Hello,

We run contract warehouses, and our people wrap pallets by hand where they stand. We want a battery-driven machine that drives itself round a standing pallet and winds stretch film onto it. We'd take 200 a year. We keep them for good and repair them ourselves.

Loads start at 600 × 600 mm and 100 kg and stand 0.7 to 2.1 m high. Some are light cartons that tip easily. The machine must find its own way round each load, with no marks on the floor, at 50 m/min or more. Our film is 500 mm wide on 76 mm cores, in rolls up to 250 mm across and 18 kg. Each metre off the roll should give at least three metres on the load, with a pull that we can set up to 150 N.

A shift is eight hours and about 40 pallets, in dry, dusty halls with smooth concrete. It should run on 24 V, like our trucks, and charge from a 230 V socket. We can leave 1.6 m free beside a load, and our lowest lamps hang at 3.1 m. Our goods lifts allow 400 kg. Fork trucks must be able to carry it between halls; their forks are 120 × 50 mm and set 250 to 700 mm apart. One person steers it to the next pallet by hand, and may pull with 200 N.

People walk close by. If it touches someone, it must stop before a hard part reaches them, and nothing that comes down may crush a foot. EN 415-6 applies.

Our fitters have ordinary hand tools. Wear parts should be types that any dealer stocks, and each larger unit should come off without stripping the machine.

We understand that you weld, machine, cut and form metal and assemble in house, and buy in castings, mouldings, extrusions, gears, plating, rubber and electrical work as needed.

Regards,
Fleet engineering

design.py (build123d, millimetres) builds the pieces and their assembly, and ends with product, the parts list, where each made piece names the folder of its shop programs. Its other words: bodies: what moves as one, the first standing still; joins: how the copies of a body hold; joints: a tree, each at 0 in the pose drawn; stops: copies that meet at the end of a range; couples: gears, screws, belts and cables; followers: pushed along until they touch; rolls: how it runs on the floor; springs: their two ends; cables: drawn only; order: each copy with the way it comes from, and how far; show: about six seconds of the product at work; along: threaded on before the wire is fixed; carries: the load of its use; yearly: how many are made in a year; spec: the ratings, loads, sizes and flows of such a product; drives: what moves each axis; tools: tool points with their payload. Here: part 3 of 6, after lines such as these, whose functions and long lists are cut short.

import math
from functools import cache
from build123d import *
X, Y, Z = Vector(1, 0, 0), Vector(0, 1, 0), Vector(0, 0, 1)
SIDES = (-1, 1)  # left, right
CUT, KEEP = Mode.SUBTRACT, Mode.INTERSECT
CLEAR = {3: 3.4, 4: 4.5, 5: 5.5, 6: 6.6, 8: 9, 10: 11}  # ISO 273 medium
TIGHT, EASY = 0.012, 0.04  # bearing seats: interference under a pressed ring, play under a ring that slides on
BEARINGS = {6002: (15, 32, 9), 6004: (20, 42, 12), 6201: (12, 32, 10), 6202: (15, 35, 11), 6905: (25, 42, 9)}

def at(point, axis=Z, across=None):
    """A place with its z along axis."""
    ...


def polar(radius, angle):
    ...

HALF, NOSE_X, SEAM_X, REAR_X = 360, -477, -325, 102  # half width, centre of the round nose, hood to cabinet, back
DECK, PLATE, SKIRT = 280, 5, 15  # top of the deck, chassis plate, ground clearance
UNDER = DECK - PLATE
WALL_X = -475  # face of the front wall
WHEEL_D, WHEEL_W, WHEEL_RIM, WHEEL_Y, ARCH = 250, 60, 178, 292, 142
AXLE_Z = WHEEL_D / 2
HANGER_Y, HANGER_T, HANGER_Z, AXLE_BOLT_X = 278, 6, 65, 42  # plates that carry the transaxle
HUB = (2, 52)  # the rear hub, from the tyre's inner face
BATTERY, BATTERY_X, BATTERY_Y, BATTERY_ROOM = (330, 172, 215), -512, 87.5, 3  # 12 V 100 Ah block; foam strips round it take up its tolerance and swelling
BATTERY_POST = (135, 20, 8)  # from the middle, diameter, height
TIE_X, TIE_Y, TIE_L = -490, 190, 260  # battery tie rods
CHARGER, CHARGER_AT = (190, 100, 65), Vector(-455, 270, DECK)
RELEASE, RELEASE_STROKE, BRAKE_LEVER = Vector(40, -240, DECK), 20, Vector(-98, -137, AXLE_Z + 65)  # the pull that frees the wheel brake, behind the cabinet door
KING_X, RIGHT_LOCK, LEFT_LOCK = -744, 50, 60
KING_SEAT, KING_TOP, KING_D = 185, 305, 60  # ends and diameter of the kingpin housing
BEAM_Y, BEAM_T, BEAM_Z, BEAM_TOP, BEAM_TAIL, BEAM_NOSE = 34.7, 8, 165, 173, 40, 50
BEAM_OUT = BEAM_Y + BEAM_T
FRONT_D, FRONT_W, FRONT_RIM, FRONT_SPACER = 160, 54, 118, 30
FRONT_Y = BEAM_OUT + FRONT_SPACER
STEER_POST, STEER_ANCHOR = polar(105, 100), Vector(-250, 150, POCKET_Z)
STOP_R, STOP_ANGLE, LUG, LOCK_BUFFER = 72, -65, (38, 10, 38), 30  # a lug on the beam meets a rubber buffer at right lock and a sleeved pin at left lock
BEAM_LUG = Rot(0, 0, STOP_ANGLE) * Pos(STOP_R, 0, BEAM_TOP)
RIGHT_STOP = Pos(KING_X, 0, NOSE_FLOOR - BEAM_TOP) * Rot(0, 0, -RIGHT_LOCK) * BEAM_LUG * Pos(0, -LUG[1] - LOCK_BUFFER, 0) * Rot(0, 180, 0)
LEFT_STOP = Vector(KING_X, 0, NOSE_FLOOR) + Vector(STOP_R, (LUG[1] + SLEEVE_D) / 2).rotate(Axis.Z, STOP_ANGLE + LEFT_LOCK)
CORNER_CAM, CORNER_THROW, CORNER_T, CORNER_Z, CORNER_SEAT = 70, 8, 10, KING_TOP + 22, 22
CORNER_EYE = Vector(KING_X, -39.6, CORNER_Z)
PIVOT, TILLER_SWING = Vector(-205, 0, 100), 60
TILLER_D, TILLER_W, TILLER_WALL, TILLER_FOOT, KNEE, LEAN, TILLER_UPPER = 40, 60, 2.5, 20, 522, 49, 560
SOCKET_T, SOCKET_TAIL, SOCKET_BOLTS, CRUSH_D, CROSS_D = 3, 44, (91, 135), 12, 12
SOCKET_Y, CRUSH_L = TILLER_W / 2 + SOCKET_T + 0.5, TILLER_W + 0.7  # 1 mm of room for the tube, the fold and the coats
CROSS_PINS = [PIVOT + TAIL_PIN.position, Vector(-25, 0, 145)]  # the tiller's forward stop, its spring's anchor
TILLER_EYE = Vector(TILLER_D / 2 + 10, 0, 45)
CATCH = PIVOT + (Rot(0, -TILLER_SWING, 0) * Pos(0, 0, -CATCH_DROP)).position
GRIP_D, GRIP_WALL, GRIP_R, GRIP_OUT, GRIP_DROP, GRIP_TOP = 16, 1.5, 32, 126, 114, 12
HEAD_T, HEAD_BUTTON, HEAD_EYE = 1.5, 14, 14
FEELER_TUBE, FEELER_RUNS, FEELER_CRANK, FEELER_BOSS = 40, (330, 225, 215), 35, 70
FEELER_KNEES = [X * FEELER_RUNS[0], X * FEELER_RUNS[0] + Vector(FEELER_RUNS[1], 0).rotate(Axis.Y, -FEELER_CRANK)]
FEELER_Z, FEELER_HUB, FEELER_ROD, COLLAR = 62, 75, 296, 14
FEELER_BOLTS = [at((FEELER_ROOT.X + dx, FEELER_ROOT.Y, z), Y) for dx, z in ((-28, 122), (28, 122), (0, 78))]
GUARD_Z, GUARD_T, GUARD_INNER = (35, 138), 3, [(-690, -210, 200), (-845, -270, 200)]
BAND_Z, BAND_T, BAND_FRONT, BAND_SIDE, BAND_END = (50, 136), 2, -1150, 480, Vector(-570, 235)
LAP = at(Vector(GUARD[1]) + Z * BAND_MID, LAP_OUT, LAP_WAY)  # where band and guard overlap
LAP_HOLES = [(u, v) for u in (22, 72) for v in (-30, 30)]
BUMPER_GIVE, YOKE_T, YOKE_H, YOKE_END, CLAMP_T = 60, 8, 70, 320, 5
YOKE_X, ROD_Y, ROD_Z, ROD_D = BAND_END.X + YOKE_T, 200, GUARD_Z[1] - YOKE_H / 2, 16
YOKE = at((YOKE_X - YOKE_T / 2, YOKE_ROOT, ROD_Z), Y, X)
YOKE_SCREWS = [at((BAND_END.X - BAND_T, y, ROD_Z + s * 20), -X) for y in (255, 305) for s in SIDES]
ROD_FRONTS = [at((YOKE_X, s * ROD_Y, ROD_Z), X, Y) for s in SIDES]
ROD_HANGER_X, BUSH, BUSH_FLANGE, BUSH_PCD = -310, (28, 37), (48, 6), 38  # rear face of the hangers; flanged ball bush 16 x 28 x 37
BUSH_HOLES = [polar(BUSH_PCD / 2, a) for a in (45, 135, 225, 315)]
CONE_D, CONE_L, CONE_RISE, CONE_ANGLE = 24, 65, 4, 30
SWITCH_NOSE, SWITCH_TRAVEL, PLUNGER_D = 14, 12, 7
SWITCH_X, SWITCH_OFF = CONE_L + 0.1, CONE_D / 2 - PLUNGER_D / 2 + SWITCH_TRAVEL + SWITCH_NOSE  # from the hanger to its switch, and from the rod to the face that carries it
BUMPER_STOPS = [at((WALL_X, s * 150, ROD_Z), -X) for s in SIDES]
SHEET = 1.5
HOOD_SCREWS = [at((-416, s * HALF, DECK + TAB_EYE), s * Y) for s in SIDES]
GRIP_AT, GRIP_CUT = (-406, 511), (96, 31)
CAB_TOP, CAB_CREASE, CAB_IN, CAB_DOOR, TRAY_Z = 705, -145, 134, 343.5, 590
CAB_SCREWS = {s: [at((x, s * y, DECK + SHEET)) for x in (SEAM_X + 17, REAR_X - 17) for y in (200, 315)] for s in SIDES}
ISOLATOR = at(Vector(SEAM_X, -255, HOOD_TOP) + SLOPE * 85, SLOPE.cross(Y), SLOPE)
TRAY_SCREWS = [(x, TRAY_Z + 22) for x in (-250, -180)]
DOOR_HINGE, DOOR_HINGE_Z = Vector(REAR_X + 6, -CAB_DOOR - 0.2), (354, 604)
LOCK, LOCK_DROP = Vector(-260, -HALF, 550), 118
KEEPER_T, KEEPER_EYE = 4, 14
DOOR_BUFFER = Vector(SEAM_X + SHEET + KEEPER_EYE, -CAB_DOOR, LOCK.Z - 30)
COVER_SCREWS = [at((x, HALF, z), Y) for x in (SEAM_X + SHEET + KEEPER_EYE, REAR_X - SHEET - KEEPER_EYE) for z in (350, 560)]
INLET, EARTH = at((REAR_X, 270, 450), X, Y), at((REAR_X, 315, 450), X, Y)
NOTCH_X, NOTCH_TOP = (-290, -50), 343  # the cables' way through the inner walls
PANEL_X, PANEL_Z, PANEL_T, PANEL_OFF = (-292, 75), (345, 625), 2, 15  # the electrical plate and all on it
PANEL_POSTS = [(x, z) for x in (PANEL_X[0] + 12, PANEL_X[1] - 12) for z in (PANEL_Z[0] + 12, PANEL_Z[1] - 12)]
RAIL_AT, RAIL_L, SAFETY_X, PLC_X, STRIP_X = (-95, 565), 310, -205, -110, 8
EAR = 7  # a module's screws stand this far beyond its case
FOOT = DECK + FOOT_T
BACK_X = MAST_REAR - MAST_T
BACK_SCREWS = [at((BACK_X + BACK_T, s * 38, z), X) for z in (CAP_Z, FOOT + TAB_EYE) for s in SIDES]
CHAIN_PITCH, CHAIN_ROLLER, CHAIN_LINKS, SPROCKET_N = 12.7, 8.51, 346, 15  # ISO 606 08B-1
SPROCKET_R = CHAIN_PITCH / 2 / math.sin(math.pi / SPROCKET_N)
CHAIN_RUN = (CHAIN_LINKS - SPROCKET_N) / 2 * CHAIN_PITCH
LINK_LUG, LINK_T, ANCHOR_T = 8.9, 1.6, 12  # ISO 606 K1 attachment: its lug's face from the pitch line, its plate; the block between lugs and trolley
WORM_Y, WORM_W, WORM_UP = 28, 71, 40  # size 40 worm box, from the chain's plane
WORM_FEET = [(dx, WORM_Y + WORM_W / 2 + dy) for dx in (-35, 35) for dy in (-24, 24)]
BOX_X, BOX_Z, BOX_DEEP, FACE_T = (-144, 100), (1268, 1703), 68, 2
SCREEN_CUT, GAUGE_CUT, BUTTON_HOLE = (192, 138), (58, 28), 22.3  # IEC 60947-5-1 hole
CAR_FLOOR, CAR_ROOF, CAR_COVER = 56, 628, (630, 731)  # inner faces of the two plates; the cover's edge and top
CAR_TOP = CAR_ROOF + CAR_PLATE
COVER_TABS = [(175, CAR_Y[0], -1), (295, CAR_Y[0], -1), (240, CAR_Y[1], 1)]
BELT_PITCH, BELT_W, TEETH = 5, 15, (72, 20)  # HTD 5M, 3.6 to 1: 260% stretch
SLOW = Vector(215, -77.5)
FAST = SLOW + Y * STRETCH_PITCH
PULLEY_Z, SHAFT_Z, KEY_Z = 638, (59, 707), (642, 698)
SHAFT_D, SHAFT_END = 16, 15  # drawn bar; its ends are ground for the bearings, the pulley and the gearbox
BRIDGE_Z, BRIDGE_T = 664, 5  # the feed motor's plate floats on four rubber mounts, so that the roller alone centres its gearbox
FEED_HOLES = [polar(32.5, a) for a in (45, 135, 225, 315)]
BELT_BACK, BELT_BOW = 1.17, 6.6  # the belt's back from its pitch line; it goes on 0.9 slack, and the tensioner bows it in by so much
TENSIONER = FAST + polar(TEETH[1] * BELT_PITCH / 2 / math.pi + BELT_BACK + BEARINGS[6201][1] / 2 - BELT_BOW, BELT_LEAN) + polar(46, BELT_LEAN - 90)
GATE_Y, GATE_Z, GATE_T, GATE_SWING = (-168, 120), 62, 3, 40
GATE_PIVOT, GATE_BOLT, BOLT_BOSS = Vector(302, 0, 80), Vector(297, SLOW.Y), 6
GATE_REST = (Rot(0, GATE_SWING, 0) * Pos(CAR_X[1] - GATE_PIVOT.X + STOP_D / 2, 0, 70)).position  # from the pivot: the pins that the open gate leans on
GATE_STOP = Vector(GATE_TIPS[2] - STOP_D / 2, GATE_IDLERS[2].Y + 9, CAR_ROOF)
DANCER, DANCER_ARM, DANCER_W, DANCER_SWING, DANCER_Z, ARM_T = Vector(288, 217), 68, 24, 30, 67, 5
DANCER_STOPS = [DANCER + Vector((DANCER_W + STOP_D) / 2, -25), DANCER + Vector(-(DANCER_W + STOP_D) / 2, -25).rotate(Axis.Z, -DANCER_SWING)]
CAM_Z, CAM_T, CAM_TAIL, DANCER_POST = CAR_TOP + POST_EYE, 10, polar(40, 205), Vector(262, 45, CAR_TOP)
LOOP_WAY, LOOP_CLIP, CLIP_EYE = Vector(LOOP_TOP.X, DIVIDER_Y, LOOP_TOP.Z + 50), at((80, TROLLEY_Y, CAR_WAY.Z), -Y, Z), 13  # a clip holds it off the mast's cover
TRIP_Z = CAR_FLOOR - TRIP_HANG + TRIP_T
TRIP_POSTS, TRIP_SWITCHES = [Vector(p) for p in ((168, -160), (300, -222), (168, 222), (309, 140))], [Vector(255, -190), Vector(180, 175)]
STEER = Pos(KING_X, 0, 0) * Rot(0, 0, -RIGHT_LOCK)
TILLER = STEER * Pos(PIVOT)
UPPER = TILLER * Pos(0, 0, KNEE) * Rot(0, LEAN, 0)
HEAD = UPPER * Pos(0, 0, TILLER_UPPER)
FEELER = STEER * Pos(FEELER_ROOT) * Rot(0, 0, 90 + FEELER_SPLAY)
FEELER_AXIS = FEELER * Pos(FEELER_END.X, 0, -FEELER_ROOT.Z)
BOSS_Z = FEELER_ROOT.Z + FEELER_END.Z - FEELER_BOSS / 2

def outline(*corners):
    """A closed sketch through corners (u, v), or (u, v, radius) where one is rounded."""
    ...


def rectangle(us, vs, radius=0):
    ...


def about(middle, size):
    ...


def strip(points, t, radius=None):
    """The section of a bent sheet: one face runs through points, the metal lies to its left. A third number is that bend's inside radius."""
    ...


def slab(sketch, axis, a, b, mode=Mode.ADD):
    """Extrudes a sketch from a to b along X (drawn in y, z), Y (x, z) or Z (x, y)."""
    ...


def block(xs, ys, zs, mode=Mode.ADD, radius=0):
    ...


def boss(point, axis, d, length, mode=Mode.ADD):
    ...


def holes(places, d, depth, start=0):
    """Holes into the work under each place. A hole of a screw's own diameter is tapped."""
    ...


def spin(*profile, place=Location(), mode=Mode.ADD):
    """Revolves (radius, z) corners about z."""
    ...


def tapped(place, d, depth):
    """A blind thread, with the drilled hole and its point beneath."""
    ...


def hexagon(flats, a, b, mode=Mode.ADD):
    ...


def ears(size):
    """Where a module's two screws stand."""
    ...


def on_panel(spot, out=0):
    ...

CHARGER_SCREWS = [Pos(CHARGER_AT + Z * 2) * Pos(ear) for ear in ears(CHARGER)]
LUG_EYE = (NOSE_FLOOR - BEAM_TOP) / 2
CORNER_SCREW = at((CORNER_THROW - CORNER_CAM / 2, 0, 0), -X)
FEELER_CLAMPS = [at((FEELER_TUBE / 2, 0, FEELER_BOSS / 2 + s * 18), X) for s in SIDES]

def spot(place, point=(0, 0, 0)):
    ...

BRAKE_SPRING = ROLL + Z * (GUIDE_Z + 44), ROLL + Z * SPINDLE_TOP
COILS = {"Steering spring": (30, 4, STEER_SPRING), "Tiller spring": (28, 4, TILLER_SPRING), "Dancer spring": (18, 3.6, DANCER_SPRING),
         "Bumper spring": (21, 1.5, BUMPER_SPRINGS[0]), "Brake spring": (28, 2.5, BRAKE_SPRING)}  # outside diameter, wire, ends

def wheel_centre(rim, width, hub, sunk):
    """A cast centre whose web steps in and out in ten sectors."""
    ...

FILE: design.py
@cache
def make_rear_wheel():
    with BuildPart() as wheel:
        wheel_centre(WHEEL_RIM, WHEEL_W, 50, 30)
        boss(Z * HUB[0], Z, 50, WHEEL_W - 3 - HUB[0])
        boss(Z * HUB[1], Z, 42, 10, CUT)
        boss((0, 0, 0), Z, 25, WHEEL_W, CUT)
        block((0, 15.8), (-4, 4), (0, WHEEL_W), CUT)
    return wheel.part


@cache
def make_front_wheel():
    seat = (BEARINGS[6004][1] - TIGHT) / 2
    with BuildPart() as wheel:
        wheel_centre(FRONT_RIM, FRONT_W, 52, 30)
        boss((0, 0, 0), Z, 52, FRONT_W)
        spin((0, 0), (seat, 0), (seat, 12), (18, 12), (18, FRONT_W - 12), (seat, FRONT_W - 12), (seat, FRONT_W), (0, FRONT_W), mode=CUT)
    return wheel.part


def make_transaxle():  # origin on the axle's middle
    end, motor = HANGER_Y + 8, Vector(-98, 0, 0)
    with BuildPart() as case:
        boss(Y * -end, Y, 50, 2 * end)
        slab(outline((78, -78, 68), (78, 78, 68), (-158, 52, 50), (-158, -52, 50)), Y, 115, 185)  # differential and spur gears
        boss(Y * 85, Y, 90, 130)
        boss(motor + Y * 115, -Y, 102, 215)  # motor
        boss(motor + Y * -100, -Y, 88, 48)  # brake
        x, y, z = BRAKE_LEVER - Z * AXLE_Z
        block(about(x, 12), about(y, 6), (40, z + 7))  # its release lever, and the stop for the cable's sheath
        slab(outline((-148, 30), (-148, 36), (y - 38, 36), (y - 38, z + 7), (y - 43, z + 7), (y - 43, 30)), X, *about(x, 12))
        holes([at((x, y - 38, z), Y)], 6, 5)
        block((-118, -78), (60, 100), (45, 62))  # terminal box
        for s in SIDES:
            slab(rectangle((-56, 56), (-32, 32), 14), Y, s * (HANGER_Y - 14), s * HANGER_Y)
            holes([at((i * AXLE_BOLT_X, s * HANGER_Y, 0), s * Y) for i in SIDES], 10, 14)
            holes([at(Y * s * end, s * Y)], 30.2, 64)
    return case.part


@cache
def make_half_shaft():  # z = 0 at the tyre's inner face
    end = HUB[1] - 0.5
    with BuildPart() as shaft:
        spin((0, -70), (15, -70), (15, HUB[0]), (12.49, HUB[0]), (12.49, end - 1), (11.5, end), (0, end))
        slab(rectangle((-4, 4), (8, 44), 4), X, 8.5, 13, CUT)
        tapped(at(Z * end), 8, 22)
    return shaft.part


def make_feeler_tyre():  # 3.00-4
    with BuildPart() as part:
        spin((50, 10), (80, -5, 30), (130, -5, 28), (130, 80, 28), (80, 80, 30), (50, 65))
    return part.part


def make_feeler_rim():
    with BuildPart() as rim:
        spin((14.7, 1), (26, 1), (26, 35), (47, 35), (47, 8), (50, 8), (50, 67), (47, 67), (47, 40), (26, 40), (26, FEELER_HUB - 1), (14.7, FEELER_HUB - 1))
    return rim.part


# ================================================================ bought: lift drive
def make_lift_motor():  # origin in the middle of the sprocket
    y = WORM_Y + WORM_W / 2
    with BuildPart() as case:
        slab(outline((-50, -50), (50, -50), (50, 71, 14), (-50, 71, 14)), Y, WORM_Y, WORM_Y + WORM_W)
        boss((-50, y, WORM_UP), -X, 62, 22)
        boss((-72, y, WORM_UP), -X, 80, 178)
        boss((-250, y, WORM_UP), -X, 76, 40)  # brake and encoder
        holes([at(Y * WORM_Y, -Y)], 25.2, 60)
        for p in WORM_FEET:
            tapped(at((*p, -50), -Z), 8, 14)
    return case.part


def make_lift_shaft():
    with BuildPart() as shaft:
        spin((0, -4), (9, -4), (9.99, -3), (9.99, 24.4), (12.5, 24.4), (12.5, WORM_Y + 60), (0, WORM_Y + 60))
        slab(rectangle((-3, 3), (0, 22), 3), X, 6.5, 11, CUT)
    return shaft.part


def sprocket_teeth():
    tip, half = SPROCKET_R + 2.5, 3.6
    spin((0, -half), (tip - 6, -half), (tip, -2), (tip, 2), (tip - 6, half), (0, half))
    seat = CHAIN_ROLLER / 2 + 0.1
    gap = outline((SPROCKET_R - seat, -2.9, seat * 0.6), (tip + 1, -6.3), (tip + 1, 6.3), (SPROCKET_R - seat, 2.9, seat * 0.6)) + Pos(SPROCKET_R, 0) * Face(Wire.make_circle(seat))
    for k in range(SPROCKET_N):
        slab(Rot(0, 0, 360 * k / SPROCKET_N) * gap, Z, -half, half, CUT)


def make_drive_sprocket():
    with BuildPart() as sprocket:
        sprocket_teeth()
        boss((0, 0, 0), Z, 45, 24.4)
        holes([Z * 25], 20, 30)
        block((0, 12.8), (-3, 3), (-4, 25), CUT)
        holes([at((23, 0, 14), X)], 6, 12)
    return sprocket.part


def make_idler_sprocket():
    with BuildPart() as sprocket:
        sprocket_teeth()
        boss(Z * -4.5, Z, 42, 9)
        holes([Z * 5], BEARINGS[6002][1] - TIGHT, 10)
    return sprocket.part


def make_lift_chain():  # rollers between two bands of link plates
    run, half, pins = CHAIN_RUN / CHAIN_PITCH, CHAIN_LINKS // 2, []
    for k in range(half):
        p = Vector(k * CHAIN_PITCH, SPROCKET_R) if k < run else X * CHAIN_RUN + polar(SPROCKET_R, 90 - (k - run) * 360 / SPROCKET_N)
        pins += [p, X * CHAIN_RUN - p]
    with BuildPart() as chain:
        with BuildSketch(*[Plane.XY.offset(s * 5.6) for s in SIDES]):
            with Locations(X * CHAIN_RUN / 2):
                SlotCenterToCenter(CHAIN_RUN, 2 * SPROCKET_R + 11.8)
                SlotCenterToCenter(CHAIN_RUN, 2 * SPROCKET_R - 11.8, mode=CUT)
        extrude(amount=1.65, both=True)
        with Locations(*pins):
            Cylinder(CHAIN_ROLLER / 2, 8)
    return chain.part


@cache
def make_chain_attachment():
    with BuildPart() as link:
        slab(strip([(-5.9, 7.27), (LINK_LUG, 7.27), (LINK_LUG, 19)], LINK_T, 0.3), Z, -11.6, 11.6)
        holes([at((LINK_LUG, CHAIN_PITCH, 0), X)], 4.3, LINK_T)
    return link.part


# ================================================================ bought: pre-stretch drive
PULLEY_R = [n * BELT_PITCH / 2 / math.pi for n in TEETH]
BELT_TEETH = 95


BELT_WHEELS = [(Vector(), PULLEY_R[0]), (TENSIONER - SLOW, -BEARINGS[6201][1] / 2 - BELT_BACK), (FAST - SLOW, PULLEY_R[1])]  # anticlockwise from the slow pulley; the tensioner lies outside


def belt_span(a, b):
    """The straight run from one wheel to the next: the angle of its outward normal, and its length."""
    gap, step = b[0] - a[0], a[1] - b[1]
    return math.degrees(math.atan2(gap.Y, gap.X) - math.acos(step / gap.length)), math.sqrt(gap.length ** 2 - step ** 2)


BELT_SPANS = [belt_span(a, b) for a, b in zip(BELT_WHEELS, BELT_WHEELS[1:] + BELT_WHEELS[:1])]
BELT_LAPS = [(BELT_SPANS[k][0] - BELT_SPANS[k - 1][0]) % math.copysign(360, r) for k, (_, r) in enumerate(BELT_WHEELS)]
BELT_STEP = sum(r * math.radians(lap) + straight for (_, r), lap, (_, straight) in zip(BELT_WHEELS, BELT_LAPS, BELT_SPANS)) / BELT_TEETH


def belt_point(s, h):
    """So far along the belt from where it runs onto the slow pulley, and h outside its pitch line."""
    for (centre, r), lap, (angle, straight) in zip(BELT_WHEELS, BELT_LAPS, BELT_SPANS):
        if (s := s - r * math.radians(lap)) < straight:
            return centre + polar(r + h, angle + math.degrees(min(s, 0) / r)) + polar(max(s, 0), angle + 90)
        s -= straight


PULLEY_TURNS = [math.degrees(math.atan2(p.Y, p.X)) for p in (belt_point(20.5 * BELT_STEP, 0), belt_point(69.5 * BELT_STEP, 0) + SLOW - FAST)]


def make_belt():
    tooth = [(-1.5, -0.5), (-0.7, -2.4), (0.7, -2.4), (1.5, -0.5)]
    inside = [belt_point((k + 0.5) * BELT_STEP + u, h) for k in range(BELT_TEETH) for u, h in tooth]
    with BuildPart() as belt:
        with BuildSketch():
            with BuildLine():
                arcs = [ThreePointArc(*[centre + polar(r + BELT_BACK, angle - lap * part) for part in (1, 0.5, 0)]) for (centre, r), lap, (angle, _) in zip(BELT_WHEELS, BELT_LAPS, BELT_SPANS)]
                for k in range(len(arcs)):
                    Line(arcs[k - 1] @ 1, arcs[k] @ 0)
            make_face()
            add(outline(*inside), mode=CUT)
        extrude(amount=BELT_W / 2, both=True)
    return belt.part


def pulley(which):
    """Only the small one has flanges, so that the belt slides over the large one."""
    n, r = TEETH[which], PULLEY_R[which] - 0.572
    teeth = [polar(r - deep, 360 * k / n + math.degrees(u / (r - deep))) for k in range(n) for u, deep in ((-1.75, 0), (-1.1, 2.16), (1.1, 2.16), (1.75, 0))]
    with BuildPart() as wheel:
        slab(outline(*teeth), Z, 0, 20)
        for z in (0, 18.5) * which:
            boss(Z * z, Z, 2 * r + 5, 1.5)
        boss(Z * 20, Z, 30, 8)
        holes([Z * 28], SHAFT_END, 28)
        block((0, 9.8), (-2.5, 2.5), (0, 28), CUT)
        holes([at((15, 0, 24), X)], 5, 8)
    return wheel.part


def make_feed_motor():  # worm box; origin on the output's axis, at the mounting face
    with BuildPart() as case:
        block((-40, 57), (-40, 40), (0, 55), radius=12)
        boss((30, 40, 27.5), Y, 50, 14)
        boss((30, 54, 27.5), Y, 62, 140)
        holes([Z * 55], 25.2, 55)
        for p in FEED_HOLES:
            tapped(at(p, -Z), 6, 11)
    return case.part


def make_feed_shaft():
    foot, seat = (z - BRIDGE_Z - BRIDGE_T for z in (PULLEY_Z + 28, SHAFT_Z[1] + 0.5))
    with BuildPart() as shaft:
        spin((SHAFT_END / 2, foot), (12.5, foot), (12.5, 55), (10.5, 55), (10.5, seat), (SHAFT_END / 2, seat))
        block((0, 9.8), (-2.5, 2.5), (foot, 55), CUT)
    return shaft.part


# ================================================================ bought: fittings
def snap_body(w, h, depth, panel):
    """A body behind a panel, with a barb at each end."""
    block(about(0, w), about(0, h), (-depth, 0), radius=2)
    for s in SIDES:
        slab(outline((s * w / 2, -panel - 0.05), (s * (w / 2 + 0.7), -panel - 0.05), (s * w / 2, -panel - 6)), Y, -h / 5, h / 5)


@cache
def make_hood_grip():
    w, h = GRIP_CUT
    with BuildPart() as grip:
        block(about(0, w + 10), about(0, h + 10), (0, 2), radius=3)
        snap_body(w - 0.3, h - 0.3, 20, SHEET)
        block(about(0, w - 4), about(0, h - 4), (-18, 2), CUT, 2)
    return grip.part


HINGE_CUP = 18


@cache
def make_hinge_pin():  # a circlip over the cup keeps the door from being lifted off
    a = HINGE_CUP + 0.2
    with BuildPart() as half:
        spin((0, -20), (4, -20), (6, -17), (6, 0), (4, 0), (4, a), (3.8, a), (3.8, a + 0.9), (4, a + 0.9), (4, a + 2), (3.4, a + 2.6), (0, a + 2.6))
    return half.part


TONGUE_Z = CAB_DOOR - KEEPER_T - HALF


def make_lock_body():
    with BuildPart() as body:
        block((-19, 19), (-LOCK_DROP - 24, 22), (0, 8), radius=12)
        boss((0, 0, 0), -Z, 22, 12)
        boss(Y * -LOCK_DROP, -Z, 18, 10)
        holes([Z * 8], 12.1, 20)
    return body.part


def make_lock_handle():
    with BuildPart() as handle:
        block((-11, 11), (-92, 12), (8.05, 18), radius=8)
        boss(Z * 8.05, -Z, 12, 8.05 - TONGUE_Z)
        block((-4, 4), (-4, 4), (TONGUE_Z - 2.9, TONGUE_Z))
        tapped(at(Z * (TONGUE_Z - 2.9), -Z), 5, 10)
    return handle.part


def make_lock_tongue():
    with BuildPart() as tongue:
        block((-48, 10), (-10, 10), (TONGUE_Z - 3, TONGUE_Z), radius=6)
        block((-4.02, 4.02), (-4.02, 4.02), (TONGUE_Z - 3, TONGUE_Z), CUT)
    return tongue.part


@cache
def plunger_body(thread):
    with BuildPart() as body:
        hexagon(19, 0, 8)
        boss((0, 0, 0), -Z, 16, thread)
        holes([Z * 8], 8.02, 8 + thread)
    return body.part


@cache
def plunger_pin(reach, lifted=0):
    with BuildPart() as bolt:
        spin(*[(r, z + lifted, *more) for r, z, *more in ((0, -reach), (3.5, -reach), (3.98, 0.5 - reach), (3.98, 8), (9, 8), (9, 24), (15.5, 28, 2), (15.5, 37, 4), (0, 37))])
    return bolt.part


def make_release_body():
    with BuildPart() as body:
        hexagon(17, 0, 8)
        boss((0, 0, 0), -Z, 12, 30)
        holes([Z * 8], 6.05, 34)
    return body.part


def make_release_handle():
    with BuildPart() as handle:
        spin((0, -25), (3, -25), (3, 8), (7, 8), (7, 36), (0, 36))
        boss((0, -32, 36), Y, 16, 64)
    return handle.part


# ================================================================ bought: electrics
@cache
def make_battery():
    l, w, h = BATTERY
    with BuildPart() as battery:
        block(about(0, l), about(0, w), (0, h), radius=6)
        for s in SIDES:
            boss((s * BATTERY_POST[0], 0, h), Z, *BATTERY_POST[1:])
        holes([(BATTERY_POST[0], 0, h + BATTERY_POST[2])], 8, 12)
    return battery.part


@cache
def make_battery_pad():  # drawn as it is squeezed
    with BuildPart() as pad:
        Box(BATTERY_ROOM, 20, 300, align=(Align.CENTER, Align.CENTER, Align.MIN))
    return pad.part


FUSE_STUD = Vector(0, -32, 30)


def make_main_fuse():
    with BuildPart() as holder:
        block((-11, 11), (FUSE_STUD.Y - 11, 11), (0, 3), radius=3)
        block((-11, 11), about(FUSE_STUD.Y, 22), (3, FUSE_STUD.Z), radius=3)
        holes([Z * 3], 8.4, 3)
    return holder.part


@cache
def module(w, h, deep, fins=0):
    """A cased unit on a flange with two screw holes; its terminals lie along its lower edge."""
    with BuildPart() as case:
        block(about(0, w + 2 * EAR + 12), about(0, min(h, 40)), (0, 2), radius=3)
        block(about(0, w), about(0, h), (0, deep), radius=2)
        block(about(0, w), (-h / 2, -h / 4), (0.6 * deep, deep), CUT)
        holes([(*p, 2) for p in ears((w, h))], CLEAR[4], 2)
        for k in range(fins):
            block(about((k + 0.5) * w / fins - w / 2, w / fins / 2), (-h / 4, h / 2), (deep - 8, deep), CUT)
    return case.part


def make_din_rail():  # IEC 60715 top hat, 35 x 7.5
    with BuildPart() as rail:
        slab(outline((-17.5, 7.5), (-17.5, 6.5), (-13.5, 6.5), (-13.5, 0), (13.5, 0), (13.5, 6.5), (17.5, 6.5), (17.5, 7.5), (12.5, 7.5), (12.5, 1), (-12.5, 1), (-12.5, 7.5)), X, *about(0, RAIL_L))
        holes([(s * (RAIL_L / 2 - 9), 0, 1) for s in SIDES], CLEAR[4], 1)
    return rail.part


def rail_unit(w, h, deep):
    with BuildPart() as case:
        side = [(14.5, 4), (h / 2, 4), (h / 2, 0.6 * deep), (h / 2 - 14, 0.6 * deep), (h / 2 - 14, deep)]
        slab(outline(*side, *[(-y, z) for y, z in side[::-1]], (-14.5, 6.5), (-17.5, 6.5), (-17.5, 7.5), (17.5, 7.5), (17.5, 6.5), (14.5, 6.5)), X, *about(0, w))
    return case.part


@cache
def barrel_sensor(d):
    """Its face at z = 0, its lead at the far end."""
    with BuildPart() as sensor:
        spin((0, 0), (d / 2 - 0.7, 0), (d / 2, 0.7), (d / 2, 50), (3.5, 50), (3.5, 55), (0, 55))
    return sensor.part


@cache
def make_trip_switch():
    with BuildPart() as body:
        block((-20, 20), (-10, 10), (-PLATE - 30, -PLATE), radius=2)
        boss(Z * -PLATE, Z, 12, PLATE + SWITCH_NOSE)
        holes([Z * SWITCH_NOSE], PLUNGER_D + 0.1, 30)
    return body.part


@cache
def make_switch_plunger():
    r, tip = PLUNGER_D / 2, SWITCH_NOSE + SWITCH_TRAVEL
    with BuildPart() as plunger:
        boss((0, 0, 0), Z, PLUNGER_D, tip - r)
        with Locations(Z * (tip - r)):
            Sphere(r)
    return plunger.part


@cache
def make_button_bezel():
    with BuildPart() as bezel:
        spin((0, -14), (11, -14), (11, 1), (14.75, 1), (14.75, 10), (13.5, 12), (11.3, 12), (11.3, 6), (0, 6))
    return bezel.part


@cache
def make_button_cap():
    with BuildPart() as cap:
        spin((0, 6), (11.25, 6), (11.25, 13, 1.5), (0, 13))
    return cap.part


def make_selector_knob():
    with BuildPart() as knob:
        add(make_button_cap())
        block((-3.5, 3.5), (-11, 11), (12, 26), radius=3)
    return knob.part


def make_mushroom():
    with BuildPart() as head:
        spin((0, 6), (11.25, 6), (11.25, 20), (20, 20), (20, 36, 6), (0, 39))
    return head.part


@cache
def contact_block(panel, w=30, h=40, deep=52):
    """The nut behind a 22 mm device, with its contacts."""
    with BuildPart() as body:
        boss(Z * -panel, -Z, 29, 14)
        block(about(0, w), about(0, h), (-deep, -panel - 14), radius=2)
        holes([Z * -panel], 22, 15 - panel)
    return body.part


@cache
def make_legend_plate():
    with BuildPart() as plate:
        slab(outline((-14.5, -14.5, 14.5), (14.5, -14.5, 14.5), (14.5, 31, 2), (-14.5, 31, 2)), Z, 0, 1)
        holes([Z], BUTTON_HOLE, 1)
    return plate.part


def make_isolator_plate():
    with BuildPart() as plate:
        block((-32, 32), (-32, 32), (0, 10), radius=4)
        boss((0, 0, 0), -Z, 22, 14)
        spin((0, 10), (6.05, 10), (6.05, 7), (9.05, 7), (9.05, 2.9), (6.05, 2.9), (6.05, -14), (0, -14), mode=CUT)
    return plate.part


def make_isolator_knob():
    with BuildPart() as knob:
        spin((0, -13), (6, -13), (6, 3), (9, 3), (9, 6.9), (6, 6.9), (6, 10), (28, 10), (27, 20, 3), (0, 20))
        block((-27, 27), (-6, 6), (19, 34), radius=5)
    return knob.part


SCREEN_CLAMPS = [Pos(x, s * (SCREEN_CUT[1] / 2 - 0.5), -FACE_T) * Rot(0, 0, 90 - 90 * s) for x in (-60, 60) for s in SIDES]


def make_touchscreen():
    with BuildPart() as case:
        block(about(0, 204), about(0, 150), (0, 6), radius=4)
        block(about(0, SCREEN_CUT[0] - 1), about(0, SCREEN_CUT[1] - 1), (-32, 0), radius=2)
        block(about(0, 172), about(0, 98), (5, 6), CUT)
        with Locations(*[p * Pos(0, -1.5, -14) for p in SCREEN_CLAMPS]):
            Box(10, 3, 4, mode=CUT)
    return case.part


def glass(w, h, z):
    with BuildPart() as pane:
        block(about(0, w), about(0, h), (z, z + 0.8))
    return pane.part


@cache
def make_screen_clamp():
    with BuildPart() as clamp:
        slab(outline((0, 0), (9, 0), (9, -16), (-3, -16), (-3, -12), (0, -12)), X, -5, 5)
    return clamp.part


def make_battery_gauge():
    w, h = GAUGE_CUT
    with BuildPart() as gauge:
        block(about(0, w + 5), about(0, h + 5), (0, 3), radius=2)
        snap_body(w - 0.3, h - 0.3, 20, FACE_T)
        block(about(0, 42), about(0, 20), (2, 3), CUT)
    return gauge.part


def make_charging_inlet():
    with BuildPart() as inlet:
        block(about(0, 31), about(0, 24), (0, 3), radius=2)
        snap_body(27.2, 19.7, 18, SHEET)
        slab(outline((-12, -8), (12, -8), (12, 3), (7, 8), (-7, 8), (-12, 3)), Z, -14, 3, CUT)
    return inlet.part


@cache
def make_tiller_button():
    with BuildPart() as button:
        spin((0, -26), (6, -26), (6, -12), (8, -12), (8, 0), (9.5, 0), (9.5, 3), (8.5, 4), (6.5, 4), (6.5, 8, 1), (0, 8))
    return button.part


@cache
def grommet(hole, bore, panel):
    r, lip = hole / 2, hole / 2 + 2.5
    with BuildPart() as ring_:
        spin((bore / 2, 1.5, 1), (lip, 1.5, 1), (lip, 0), (r, 0), (r, -panel), (lip, -panel), (r, -panel - 1.5), (bore / 2, -panel - 1.5, 1))
    return ring_.part


@cache
def make_loop_gland():
    with BuildPart() as gland:
        spin((5, -8), (10, -8), (10, 0), (10, 10), (11, 10), (11, 25, 5), (5, 25))
        hexagon(24, 0, 5)
        hexagon(24, 10, 18)
        holes([Z * 25], 10, 33)
    return gland.part


def make_mains_gland():
    with BuildPart() as gland:
        spin((3.5, -8), (8, -8), (8, 8), (9, 8), (9, 22, 4), (3.5, 22))
        hexagon(20, 0, 5)
        hexagon(20, 9, 16)
        holes([Z * 22], 7, 30)
    return gland.part


MAST_PLUG_SIZE, TILLER_PLUG_SIZE = (36, 44, 70), (12, 15, 36)  # the socket's thread, its flange, the plug's length


def panel_socket(d, flange, _):
    with BuildPart() as socket:
        spin((0, -12), (d / 2, -12), (d / 2, 0), (flange / 2, 0), (flange / 2, 4), (d / 3, 4), (d / 3, -4), (0, -4))
    return socket.part


def cable_plug(d, _, length):
    with BuildPart() as plug:
        spin((0, -4), (d / 3, -4), (d / 3, 4), (0.46 * d, 4), (0.46 * d, length - 2), (0.46 * d - 2, length), (0, length))
    return plug.part


@cache
def make_edge_trim():  # a U-section round the notch of an inner wall, whose middle plane is y = 0
    def band(inside, outside):
        return strip([(NOTCH_X[0] + inside, DECK + 3), (NOTCH_X[0] + inside, NOTCH_TOP - inside), (NOTCH_X[1] - inside, NOTCH_TOP - inside), (NOTCH_X[1] - inside, FOOT + 10)], inside + outside, 10 - inside)
    with BuildPart() as trim:
        slab(band(1.5, 6), Y, *about(0, SHEET + 3))
        slab(band(0, 7), Y, *about(0, SHEET - 0.2), CUT)
    return trim.part


def make_loop_clip():
    with BuildPart() as clip:
        boss((0, -5, 6.2), Y, 12.4, 10)
        block((0, CLIP_EYE + 5), (-5, 5), (0, 2.4))
        boss((0, -5, 6.2), Y, 10, 10, CUT)
        holes([(CLIP_EYE, 0, 2.4)], 4.4, 2.4)
    return clip.part


def make_beacon_base():
    with BuildPart() as base:
        spin((3.5, -12), (6, -12), (6, 0), (11, 0), (11, 4), (6, 5), (6, 34), (16, 38), (27, 50, 8), (27, 90), (0, 90), (0, 60), (3.5, 60))
    return base.part


def make_beacon_cap():
    with BuildPart() as cap:
        spin((0, 138), (28, 138), (28, 152, 10), (0, 157))
    return cap.part


# ================================================================ pieces and their places
PIECES, PLACES, BODIES = {}, {}, {"frame": []}
HERE = [Location()]
BLACK, YELLOW, ZINC = "#191b20 paint", "#f29d0c paint", "zinc steel"
S235, S355, DC01, FREE, POM, ALU = "mild steel S235", "structural steel S355", "steel DC01", "free-cutting steel 11SMnPb30", "acetal (POM)", "aluminium 6063-T6"


def piece(name, entry, places, body):
    """body names what the copies move with: one name, or one for each copy."""
    PIECES[name], PLACES[name] = entry, list(places)
    for k in range(len(PLACES[name])):
        BODIES.setdefault(body if isinstance(body, str) else body[k], []).append(f"{name}-{k + 1}")


def made(name, material, finish, places=HERE, body="frame", **more):
    piece(name, {"folder": name.lower().replace(" ", "_"), "material": material, "finish": finish, **more}, places, body)


def stock(name, code, places, body="frame"):
    piece(name, {"bought": code, **({"finish": ZINC} if code.startswith("ISO7380") else {})}, places, body)


def unit(name, sold_as, material, finish, grams, places, body="frame", **more):
    piece(name, {"bought": sold_as, "material": material, "finish": finish, "grams": grams, **more}, places, body)


def bearing(name, number, places, inner, outer):
    stock(f"{name} inner ring", f"BEARING {number}", places, inner)
    stock(f"{name} outer ring", f"BEARING {number}", places, outer)


def male(d, pitch, a, b, place=Location()):
    return {"male": True, "d": d, "pitch": pitch, "from": tuple(spot(place, Z * a)), "to": tuple(spot(place, Z * b))}


def female(d, pitch, a, b, place=Location()):
    return {**male(d, pitch, a, b, place), "male": False}


def moved(places, z, flip=False):
    """The same places so far along their own axes, turned over if flip."""
    return [p * Pos(0, 0, z) * Rot(180 * flip, 0, 0) for p in places]


def twice(items):
    return [item for item in items for _ in range(2)]


def spring(name, body):
    a, b = COILS[name][2]
    made(name, "spring steel", "blackened steel", [at(a, b - a)], body)


# chassis
made("Deck", S235, BLACK)
made("Side plate", S235, BLACK, [Pos(0, -HALF, 0), Pos(0, HALF - PLATE, 0)])
made("Front wall", S235, BLACK)
made("Rear wall", S235, BLACK)
made("Axle hanger", S235, BLACK, [Pos(0, -HANGER_Y - HANGER_T, 0), Pos(0, HANGER_Y, 0)])
made("Front pocket", S235, BLACK)
made("Rear pocket", S235, BLACK)
made("Nose band", S235, BLACK)
made("Nose floor", S235, BLACK)
made("Kingpin housing", S355, BLACK, [Pos(KING_X, 0, KING_SEAT)])

made("Stop pin", S355, BLACK, [at(LEFT_STOP, -Z), *BUMPER_STOPS, *[Pos(p + Z * CAR_FLOOR) for p in DANCER_STOPS], at(GATE_STOP, -Z),
                               *[at(GATE_PIVOT + GATE_REST + Y * (y + s * 0.5), -s * Y) for y, s in zip(GATE_Y, SIDES)]], ["frame"] * 3 + ["carriage"] * 5)
made("Stop sleeve", "rubber NBR", "black rubber", [at(LEFT_STOP - Z * 8, -Z)])
made("Buffer lug", S355, BLACK, [RIGHT_STOP])
unit("Lock buffer", "rubber buffer 30 x 30, stud M8", "rubber", "black rubber", 39, [RIGHT_STOP * at((0, LUG[1] / 2, LUG_EYE), Y)], threads=[male(8, 1.25, 0, -LUG[1])])
made("Spring post", S235, BLACK, [at(STEER_ANCHOR, -Z), STEER * Pos(STEER_POST + Z * BEAM_TOP), Pos(DANCER_POST)], ["frame", "steering", "carriage"])
made("Screw tab", S235, BLACK, [*[Pos(p.position.X, s * (HALF - SHEET), DECK) * Rot(0, 0, 90 - 90 * s) for p, s in zip(HOOD_SCREWS, SIDES)],
                                *[Pos(BACK_X, p.position.Y, FOOT) * Rot(0, 0, -90) for p in BACK_SCREWS[2:]],
                                *[Pos(x, y, CAR_TOP) * Rot(0, 0, 90 - 90 * s) for x, y, s in COVER_TABS]], ["frame"] * 4 + ["carriage"] * 3)
made("Battery stop", S235, BLACK, [Pos(BATTERY_X, 0, DECK + 10) * Rot(0, 0, 90 * k) * at(((BATTERY[0] / 2, BATTERY_Y + BATTERY[1] / 2)[k % 2] + BATTERY_ROOM + PLATE / 2, -150, 0), Y, X) for k in range(4)])
unit("Battery pad", "self-adhesive EPDM foam strip 20 x 5, 300 long", "foam", "black rubber", 4,
     [p * Pos((PLATE + BATTERY_ROOM) / -2, 0, 0) for p in PLACES["Battery stop"]] + [at((BATTERY_X - 150, 0, DECK + 10), X, Y)])
made("Rod hanger", S235, BLACK, [Pos(ROD_HANGER_X, s * ROD_Y, ROD_Z) for s in SIDES])

# rear axle: 400 W through 27 to 1; the controller holds the wheels to 76 rpm, 60 m/min. The brake, 1080 N at the tyres, is as much as they grip
REAR, REAR_WHEELS = [at((0, s * WHEEL_Y, AXLE_Z), s * Y, X) for s in SIDES], ["left wheel", "right wheel"]
TRANSAXLE = "electric transaxle, DC motor 24 V 400 W, 27:1 gearbox with differential, spring brake 5 N m with release lever and switch"
DRIVE_WHEEL = "drive wheel 250 x 60, rubber on a cast aluminium centre, bore 25 with keyway"
unit("Transaxle", TRANSAXLE, "aluminium", "grey paint", 14000, [Pos(0, 0, AXLE_Z)], threads=[female(10, 1.5, 0, -14, at((i * AXLE_BOLT_X, s * HANGER_Y, 0), s * Y)) for s in SIDES for i in SIDES])
unit("Half shaft", TRANSAXLE, "steel", "steel", 560, REAR, REAR_WHEELS, threads=[female(8, 1.25, HUB[1] - 0.5, HUB[1] - 22.5)])
stock("Axle bolt", "ISO4017 M10x20", [at((i * AXLE_BOLT_X, s * (HANGER_Y + HANGER_T), AXLE_Z), s * Y) for s in SIDES for i in SIDES])
unit("Wheel key", "parallel key DIN 6885 A 8 x 7 x 36", "steel C45", "steel", 15, [p * Pos(8.5, 0, 8) for p in REAR], REAR_WHEELS)
unit("Rear wheel", DRIVE_WHEEL, "aluminium", "#908e8a paint", 1500, REAR, REAR_WHEELS)
unit("Rear tyre", DRIVE_WHEEL, "rubber", "black rubber", 1700, REAR, REAR_WHEELS)
unit("Wheel washer", "washer 8.4 x 35 x 3", "steel", "blackened steel", 21, [*moved(REAR, HUB[1]), Pos(BRAKE_SPRING[1]), FEELER_AXIS * Pos(0, 0, FEELER_Z + FEELER_ROD)], REAR_WHEELS + ["carriage", "feeler spindle"])
stock("Wheel screw", "ISO4017 M8x20", moved(PLACES["Wheel washer"], 3), REAR_WHEELS + ["carriage", "feeler spindle"])
RELEASE_PULL = "twist-lock pull handle with Bowden cable, M12 x 1, stroke 20"
unit("Release body", RELEASE_PULL, "steel", ZINC, 35, [Pos(RELEASE)], threads=[male(12, 1, 0, -30)])
unit("Release handle", RELEASE_PULL, "pa6", "#c81e1e plastic", 25, [Pos(RELEASE)], "brake release")

# steering
FRONT, FRONT_WHEELS = [STEER * at((0, s * FRONT_Y, FRONT_D / 2), s * Y, X) for s in SIDES], ["front left wheel", "front right wheel"]
STEER_WHEEL = "wheel 160 x 54, rubber on a cast aluminium centre, for two 6004 bearings"
THRUST = "needle thrust bearing AXK4060 with two AS washers"
made("Kingpin", S355, BLACK, [STEER * Pos(0, 0, BEAM_TOP)], "steering", threads=[male(25, 1.5, KING_TOP + 1 - BEAM_TOP, KING_TOP + 14 - BEAM_TOP)])
made("Beam cheek", S235, BLACK, [STEER * Pos(0, -BEAM_OUT, 0), STEER * Pos(0, BEAM_Y, 0)], "steering")
made("Beam top", S235, BLACK, [STEER], "steering")
made("Beam lug", S355, BLACK, [STEER * BEAM_LUG], "steering")
made("Front axle", S355, BLACK, [STEER * at((0, 0.2 - FRONT_Y - FRONT_W, FRONT_D / 2), Y)], "steering")
made("Cross pin", S235, BLACK, [STEER * at(p - Y * BEAM_OUT, Y) for p in CROSS_PINS], "steering")
made("Wheel spacer", S235, ZINC, moved(FRONT, -FRONT_SPACER) + moved(FRONT, 12), "steering")
unit("Front wheel", STEER_WHEEL, "aluminium", "#908e8a paint", 650, FRONT, FRONT_WHEELS)
unit("Front tyre", STEER_WHEEL, "rubber", "black rubber", 560, FRONT, FRONT_WHEELS)
bearing("Wheel bearing", 6004, FRONT + moved(FRONT, FRONT_W - 12), "steering", FRONT_WHEELS * 2)
unit("End washer", "large washer ISO 7093 M8", "steel", ZINC, 6, [*moved(FRONT, FRONT_W), FEELER_AXIS * at(Z * FEELER_Z, -Z)], ["steering"] * 2 + ["feeler spindle"])
stock("End screw", "ISO4017 M8x16", moved(PLACES["End washer"], 2), ["steering"] * 2 + ["feeler spindle"])
unit("Steering thrust washer", THRUST, "bearing steel", "steel", 12, [Pos(KING_X, 0, KING_SEAT - 5)], "steering")
unit("Steering thrust cage", THRUST, "bearing steel", "steel", 35, [Pos(KING_X, 0, KING_SEAT - 4)])
unit("Kingpin bearing inner ring", "ball bearing 6905 ZZ", "bearing steel", "steel", 14, [Pos(KING_X, 0, z) for z in (KING_SEAT + 3, KING_TOP - 9)], "steering")
unit("Kingpin bearing outer ring", "ball bearing 6905 ZZ", "bearing steel", "steel", 28, PLACES["Kingpin bearing inner ring"])
# The needle bearing alone carries the nose. The inner rings slide on the kingpin, and the self-locking nut is set to leave 0.1 of end play.
unit("Kingpin washer", "support washer DIN 988 25 x 30 x 2", "steel", "steel", 3, [Pos(KING_X, 0, KING_TOP)], "steering")
unit("Kingpin nut", "lock nut KM5 M25 x 1.5, self-locking", "steel", "steel", 28, [Pos(KING_X, 0, KING_TOP + 2)], "steering", threads=[female(25, 1.5, 0, 7)])
made("Corner cam", S235, ZINC, [Pos(KING_X, 0, CORNER_Z) * Rot(0, 0, -RIGHT_LOCK / 2)], "steering")
stock("Corner screw", "ISO4026 M6x16", [PLACES["Corner cam"][0] * CORNER_SCREW], "steering")
made("Corner tab", S235, BLACK, [Pos(CORNER_EYE - Y * 24)])
spring("Steering spring", "frame")

# tiller
made("Tiller socket", S235, BLACK, [TILLER], "tiller")
made("Tiller sleeve", S235, BLACK, [TILLER * at(Y * -SOCKET_Y, Y)], "tiller")
made("Tiller post", S355, BLACK, [TILLER * Pos(0, 0, TILLER_FOOT)], "tiller")
made("Crush tube", S355, BLACK, [TILLER * at((0, -CRUSH_L / 2, z), Y) for z in SOCKET_BOLTS], "tiller")
made("Tiller arm", S355, BLACK, [UPPER], "tiller")
made("Grip loop", S235, BLACK, [HEAD * at((0, s * TILLER_W / 2, -GRIP_TOP), -s * X, s * Y) for s in SIDES], "tiller")
made("Spring eye", S235, BLACK, [TILLER * Pos(TILLER_EYE)], "tiller")
made("Tiller head", "stainless steel 304", "stainless steel", [HEAD], "tiller")
stock("Head screw", "ISO7380 M4x6", [HEAD * at((s * (TILLER_D / 2 + HEAD_T), 0, -HEAD_EYE), s * X) for s in SIDES], "tiller")
stock("Head nut", "CLINCH M4", moved(PLACES["Head screw"], -HEAD_T - TILLER_WALL, True), "tiller")
JOG = "jog button 16 mm, stainless, 24 V 3 A"
unit("Tiller button", JOG, "stainless steel", "stainless steel", 14, [HEAD * Pos(0, s * HEAD_BUTTON, HEAD_T + 1.5) for s in SIDES], "tiller", threads=[male(16, 1, 0, -12)])
unit("Tiller button nut", JOG, "brass", "nickel", 3, moved(PLACES["Tiller button"], -HEAD_T, True), "tiller", threads=[female(16, 1, 0, 2.5)])
stock("Tiller bolt", "ISO7380 M8x80", [TILLER * at((0, -SOCKET_Y, z), -Y) for z in SOCKET_BOLTS], "tiller")
stock("Tiller nut", "ISO7040 M8", moved(PLACES["Tiller bolt"], -2 * SOCKET_Y, True), "tiller")
unit("Tiller pin", "clevis pin 12 x 89 with circlip groove", "steel", ZINC, 80, [STEER * at(PIVOT - Y * BEAM_OUT, -Y)], "steering")
spring("Tiller spring", "steering")
TILLER_CATCH = "index plunger M16 x 1.5, short, pin 8, travel 8, with rest position"
unit("Catch body", TILLER_CATCH, "steel", ZINC, 25, [STEER * at(CATCH + Y * BEAM_OUT, Y)], "steering", threads=[male(16, 1.5, 0, -BEAM_T)])
unit("Catch pin", TILLER_CATCH, "steel", "black", 30, PLACES["Catch body"], "tiller catch")

# feeler
ALONG = Rot(0, 90, 0) * Rot(0, 0, 180)
FEELER_WHEEL, BOSS = "pneumatic wheel 3.00-4, 260 x 85, bore 20, with ball bearings", FEELER_AXIS * Pos(0, 0, BOSS_Z)
made("Feeler flange", S235, BLACK, [STEER], "steering")
made("Feeler root", S235, BLACK, [FEELER * ALONG], "steering")
made("Feeler crank", S235, BLACK, [FEELER * Pos(FEELER_KNEES[0]) * Rot(0, -FEELER_CRANK, 0) * ALONG], "steering")
made("Feeler tip", S235, BLACK, [FEELER * Pos(FEELER_KNEES[1]) * ALONG], "steering")
made("Feeler boss", S235, BLACK, [BOSS], "steering")
stock("Feeler washer", "ISO7089 M8", [STEER * p for p in FEELER_BOLTS], "steering")
stock("Feeler bolt", "ISO4762 M8x20", moved(PLACES["Feeler washer"], 1.6), "steering")
stock("Feeler clamp screw", "ISO4017 M8x16", [BOSS * p * Pos(0, 0, 6) for p in FEELER_CLAMPS], "steering")
made("Feeler spindle", "steel C45", ZINC, [FEELER_AXIS * Pos(0, 0, FEELER_Z)], "feeler spindle")
unit("Feeler bearing", FEELER_WHEEL, "bearing steel", "steel", 240, PLACES["Feeler spindle"], "feeler spindle")
unit("Feeler rim", FEELER_WHEEL, "steel", "grey paint", 810, PLACES["Feeler spindle"], "feeler wheel")
unit("Feeler tyre", FEELER_WHEEL, "rubber", "black rubber", 1080, PLACES["Feeler spindle"], "feeler wheel")
unit("Shaft collar", "shaft collar DIN 705 A 20", "steel", ZINC, 52, moved(PLACES["Feeler spindle"], FEELER_HUB), "feeler spindle", threads=[female(6, 1, 0, -6, at((16, 0, COLLAR / 2), X))])
stock("Collar screw", "ISO4026 M6x6", [PLACES["Shaft collar"][0] * at((16, 0, COLLAR / 2), X)], "feeler spindle")

# bumper
made("Guard", S235, BLACK, body="bumper")
made("Guard lid", S235, BLACK, body="bumper")
made("Yoke", S355, BLACK, [YOKE], "bumper")
made("Bumper band", "spring steel", BLACK, body="bumper")
made("Band clamp", S235, ZINC, [LAP * Pos(0, 0, -GUARD_T - BAND_T)], "bumper")
stock("Band screw", "ISO7380 M5x10", [LAP * Pos(p) for p in LAP_HOLES], "bumper")
stock("Yoke screw", "ISO7380 M5x10", YOKE_SCREWS, "bumper")
made("Bumper rod", "hardened shaft steel", "steel", ROD_FRONTS, "bumper")
stock("Rod screw", "ISO4017 M8x25", moved(ROD_FRONTS, -YOKE_T, True), "bumper")
made("Trip cone", FREE, ZINC, moved(ROD_FRONTS, ROD_HANGER_X - YOKE_X), "bumper")
stock("Cone screw", "ISO4762 M8x80", moved(PLACES["Trip cone"], CONE_L), "bumper")
made("Bumper spring", "spring steel", "blackened steel", ROD_FRONTS)
unit("Ball bush", "linear ball bush 16 x 28 x 37, flanged, 774 N", "bearing steel", "steel", 120, moved(ROD_FRONTS, WALL_X + PLATE - YOKE_X) + moved(PLACES["Trip cone"], -PLATE, True))
stock("Bush screw", "ISO4762 M4x10", [p * Pos(q + Z * BUSH_FLANGE[1]) for p in PLACES["Ball bush"] for q in BUSH_HOLES])
unit("Flanged bush", "flanged composite bush 12 x 14 x 9, flange 20", "steel", "tin-plated steel", 4,
     [*[TILLER * at(Y * s * SOCKET_Y, s * Y) for s in SIDES], at(DANCER + Z * CAR_FLOOR), at(DANCER + Z * CAR_ROOF, -Z)], twice(["tiller", "carriage"]))

# two switches on the bumper's rods, two over the carriage's trip plate
LIMIT_SWITCH, PLUNGERS = "plunger limit switch M12, 2 NC forced opening, 24 V 3 A, 12 mm travel", ["left plunger", "right plunger", "left trip plunger", "right trip plunger"]
SWITCHES = [p * at((SWITCH_X, SWITCH_OFF, 0), -Y, Z) for p in PLACES["Rod hanger"]] + [at(p + Z * (TRIP_Z + SWITCH_TRAVEL + SWITCH_NOSE), -Z, X) for p in TRIP_SWITCHES]
SWITCH_BODIES = twice(["frame", "carriage"])
unit("Trip switch", LIMIT_SWITCH, "pbt", "black plastic", 50, SWITCHES, SWITCH_BODIES, threads=[male(12, 1, -PLATE, SWITCH_NOSE)])
unit("Switch plunger", LIMIT_SWITCH, "stainless steel", "stainless steel", 8, SWITCHES, PLUNGERS)

# hood and batteries
made("Hood skirt", DC01, YELLOW)
made("Hood top", DC01, YELLOW)
unit("Hood grip", "recessed snap-in grip 106 x 41", "ABS", "black plastic", 22, [at((GRIP_AT[0], s * HALF, GRIP_AT[1]), s * Y, X) for s in SIDES])
stock("Hood screw", "ISO7380 M6x8", HOOD_SCREWS)
POST_TOP = DECK + BATTERY[2] + BATTERY_POST[2]
POSTS = [Vector(BATTERY_X + j * BATTERY_POST[0], s * BATTERY_Y, POST_TOP) for j, s in ((1, -1), (-1, -1), (-1, 1), (1, 1))]  # plus, link, link, minus
unit("Battery", "sealed lead-acid battery 12 V 100 Ah, M8 terminals", "ABS", "dark grey plastic", 30500, [Pos(BATTERY_X, s * BATTERY_Y, DECK) for s in SIDES],
     threads=[female(8, 1.25, 0, -12, Pos(BATTERY_POST[0], 0, POST_TOP - DECK))])
unit("Main fuse", "battery post fuse 80 A in its holder", "pa6", "black plastic", 70, [Pos(POSTS[0])])
stock("Fuse screw", "ISO4017 M8x12", moved(PLACES["Main fuse"], 3))
made("Battery clamp", DC01, BLACK, [Pos(TIE_X, 0, DECK + BATTERY[2])])
stock("Tie rod", f"ROD M8x{TIE_L}", [Pos(TIE_X, s * TIE_Y, UNDER - 12 + TIE_L) for s in SIDES])
stock("Anchor nut", "ISO7040 M8", [at((TIE_X, s * TIE_Y, UNDER), -Z) for s in SIDES])
stock("Tie nut", "ISO7040 M8", [Pos(TIE_X, s * TIE_Y, DECK + BATTERY[2] + 2) for s in SIDES])
unit("Charger", "battery charger 230 V to 24 V 12 A with fuse and drive interlock", "aluminium", "aluminium", 1700, [Pos(CHARGER_AT)])
stock("Charger screw", "ISO7380 M4x6", CHARGER_SCREWS)

# cabinet
HINGES, LOCK_PLACE = [Pos(DOOR_HINGE + Z * z) for z in DOOR_HINGE_Z], [at(LOCK, -Y, X)]
BULLET, SWING_LOCK, MAIN_SWITCH = "weld-on bullet hinge 12 x 40 with a through pin", "cabinet handle lock 38 x 164, quarter turn with detent", "battery isolator switch 24 V 100 A, plate 64 x 64"
made("Left housing", DC01, BLACK)
made("Right housing", DC01, BLACK)
made("Left wall", DC01, BLACK)
made("Right wall", DC01, BLACK)
made("Side cover", DC01, BLACK)
made("Keeper", S235, BLACK, [at(DOOR_BUFFER, -Y, X), *[at(p.position - Y * SHEET, Y, X if p.position.X < 0 else -X) for p in COVER_SCREWS]])
stock("Side cover screw", "ISO7380 M4x6", COVER_SCREWS)
stock("Housing screw", "ISO4762 M5x8", CAB_SCREWS[-1] + CAB_SCREWS[1])
made("Tray", DC01, BLACK)
stock("Tray nut", "CLINCH M5", [at((x, s * (CAB_IN + SHEET), z), s * Y) for s in SIDES for x, z in TRAY_SCREWS])
stock("Tray screw", "ISO7380 M5x6", moved(PLACES["Tray nut"], -2 * SHEET, True))
made("Door", DC01, BLACK, body="door")
unit("Hinge pin", BULLET, S235, BLACK, 21, HINGES)
unit("Hinge cup", BULLET, S235, BLACK, 12, HINGES, "door")
unit("Hinge clip", "shaft circlip DIN 471 8 x 0.8", "spring steel", "blackened steel", 0.2, moved(HINGES, HINGE_CUP + 0.25), flexible=True)
unit("Door buffer", "rubber buffer 15 x 15, stud M4", "rubber", "black rubber", 6, [at(DOOR_BUFFER, -Y)], threads=[male(4, 0.7, 0, -6)])
unit("Lock body", SWING_LOCK, "zinc", "black plastic", 150, LOCK_PLACE, "door", threads=[male(22, 1.5, 0, -12)])
unit("Lock cylinder", SWING_LOCK, "brass", "chrome", 9, [LOCK_PLACE[0] * Pos(0, -LOCK_DROP, 8)], "door")
unit("Lock nut", "hex lock nut M22x1.5", "steel", ZINC, 9, moved(LOCK_PLACE, -SHEET, True), "door", threads=[female(22, 1.5, 0, 4)])
unit("Lock handle", SWING_LOCK, "zinc", "black plastic", 90, LOCK_PLACE, "door handle", threads=[female(5, 0.8, TONGUE_Z - 2.9, TONGUE_Z + 7.1)])
unit("Lock tongue", "cam tongue 48 mm for an 8 mm square", "steel", ZINC, 24, LOCK_PLACE, "door handle")
stock("Tongue screw", "ISO7380 M5x8", moved(LOCK_PLACE, TONGUE_Z - 3, True), "door handle")
unit("Isolator plate", MAIN_SWITCH, "pa6", "#f0d020 plastic", 35, [ISOLATOR], threads=[male(22, 1.5, 0, -14)])
unit("Isolator knob", MAIN_SWITCH, "pa6", "#c81e1e plastic", 25, [ISOLATOR], "isolator")
unit("Isolator contacts", "contact body for a battery isolator switch 24 V 100 A", "pa6", "grey plastic", 200, [ISOLATOR], threads=[female(22, 1.5, -SHEET, -15)])
unit("Charging inlet", "charging socket IEC 60320 C14, 230 V 10 A, snap-in", "pa6", "black plastic", 11, [INLET])
stock("Earth stud", "STUD M5x10", moved([EARTH], 0, True))
unit("Earth tag", "ring terminal M5 with serrated face", "copper", "tin-plated steel", 0.4, moved([EARTH], -SHEET, True))
stock("Earth nut", "ISO7040 M5", moved(PLACES["Earth tag"], 0.8))

# electrical plate
made("Electrical plate", "galvanised steel DX51D", ZINC)
stock("Plate standoff", f"STANDOFF M5x{PANEL_OFF}", [at((x, -CAB_IN, z), -Y) for x, z in PANEL_POSTS])
stock("Plate screw", "ISO7380 M5x8", [on_panel(p) for p in PANEL_POSTS])
unit("DIN rail", f"top hat rail 35 x 7.5, {RAIL_L} long", "steel", ZINC, 105, [on_panel(RAIL_AT)])
unit("Safety controller", "safety controller 24 V 4 W, six two-channel inputs, four safe outputs, reset and contactor feedback, rail clip", "ABS", "#f0d020 plastic", 220, [on_panel((SAFETY_X, RAIL_AT[1]))])
unit("PLC", "PLC 24 V 6 W, 16 inputs with an encoder counter, 12 outputs, 2 analogue inputs, 3 analogue outputs, rail clip", "ABS", "light grey plastic", 420, [on_panel((PLC_X, RAIL_AT[1]))])
unit("Terminal row", "row of 16 terminal blocks 24 V 41 A, the first with a 5 A fuse, rail clip", "pa6", "grey plastic", 160, [on_panel((STRIP_X, RAIL_AT[1]))])
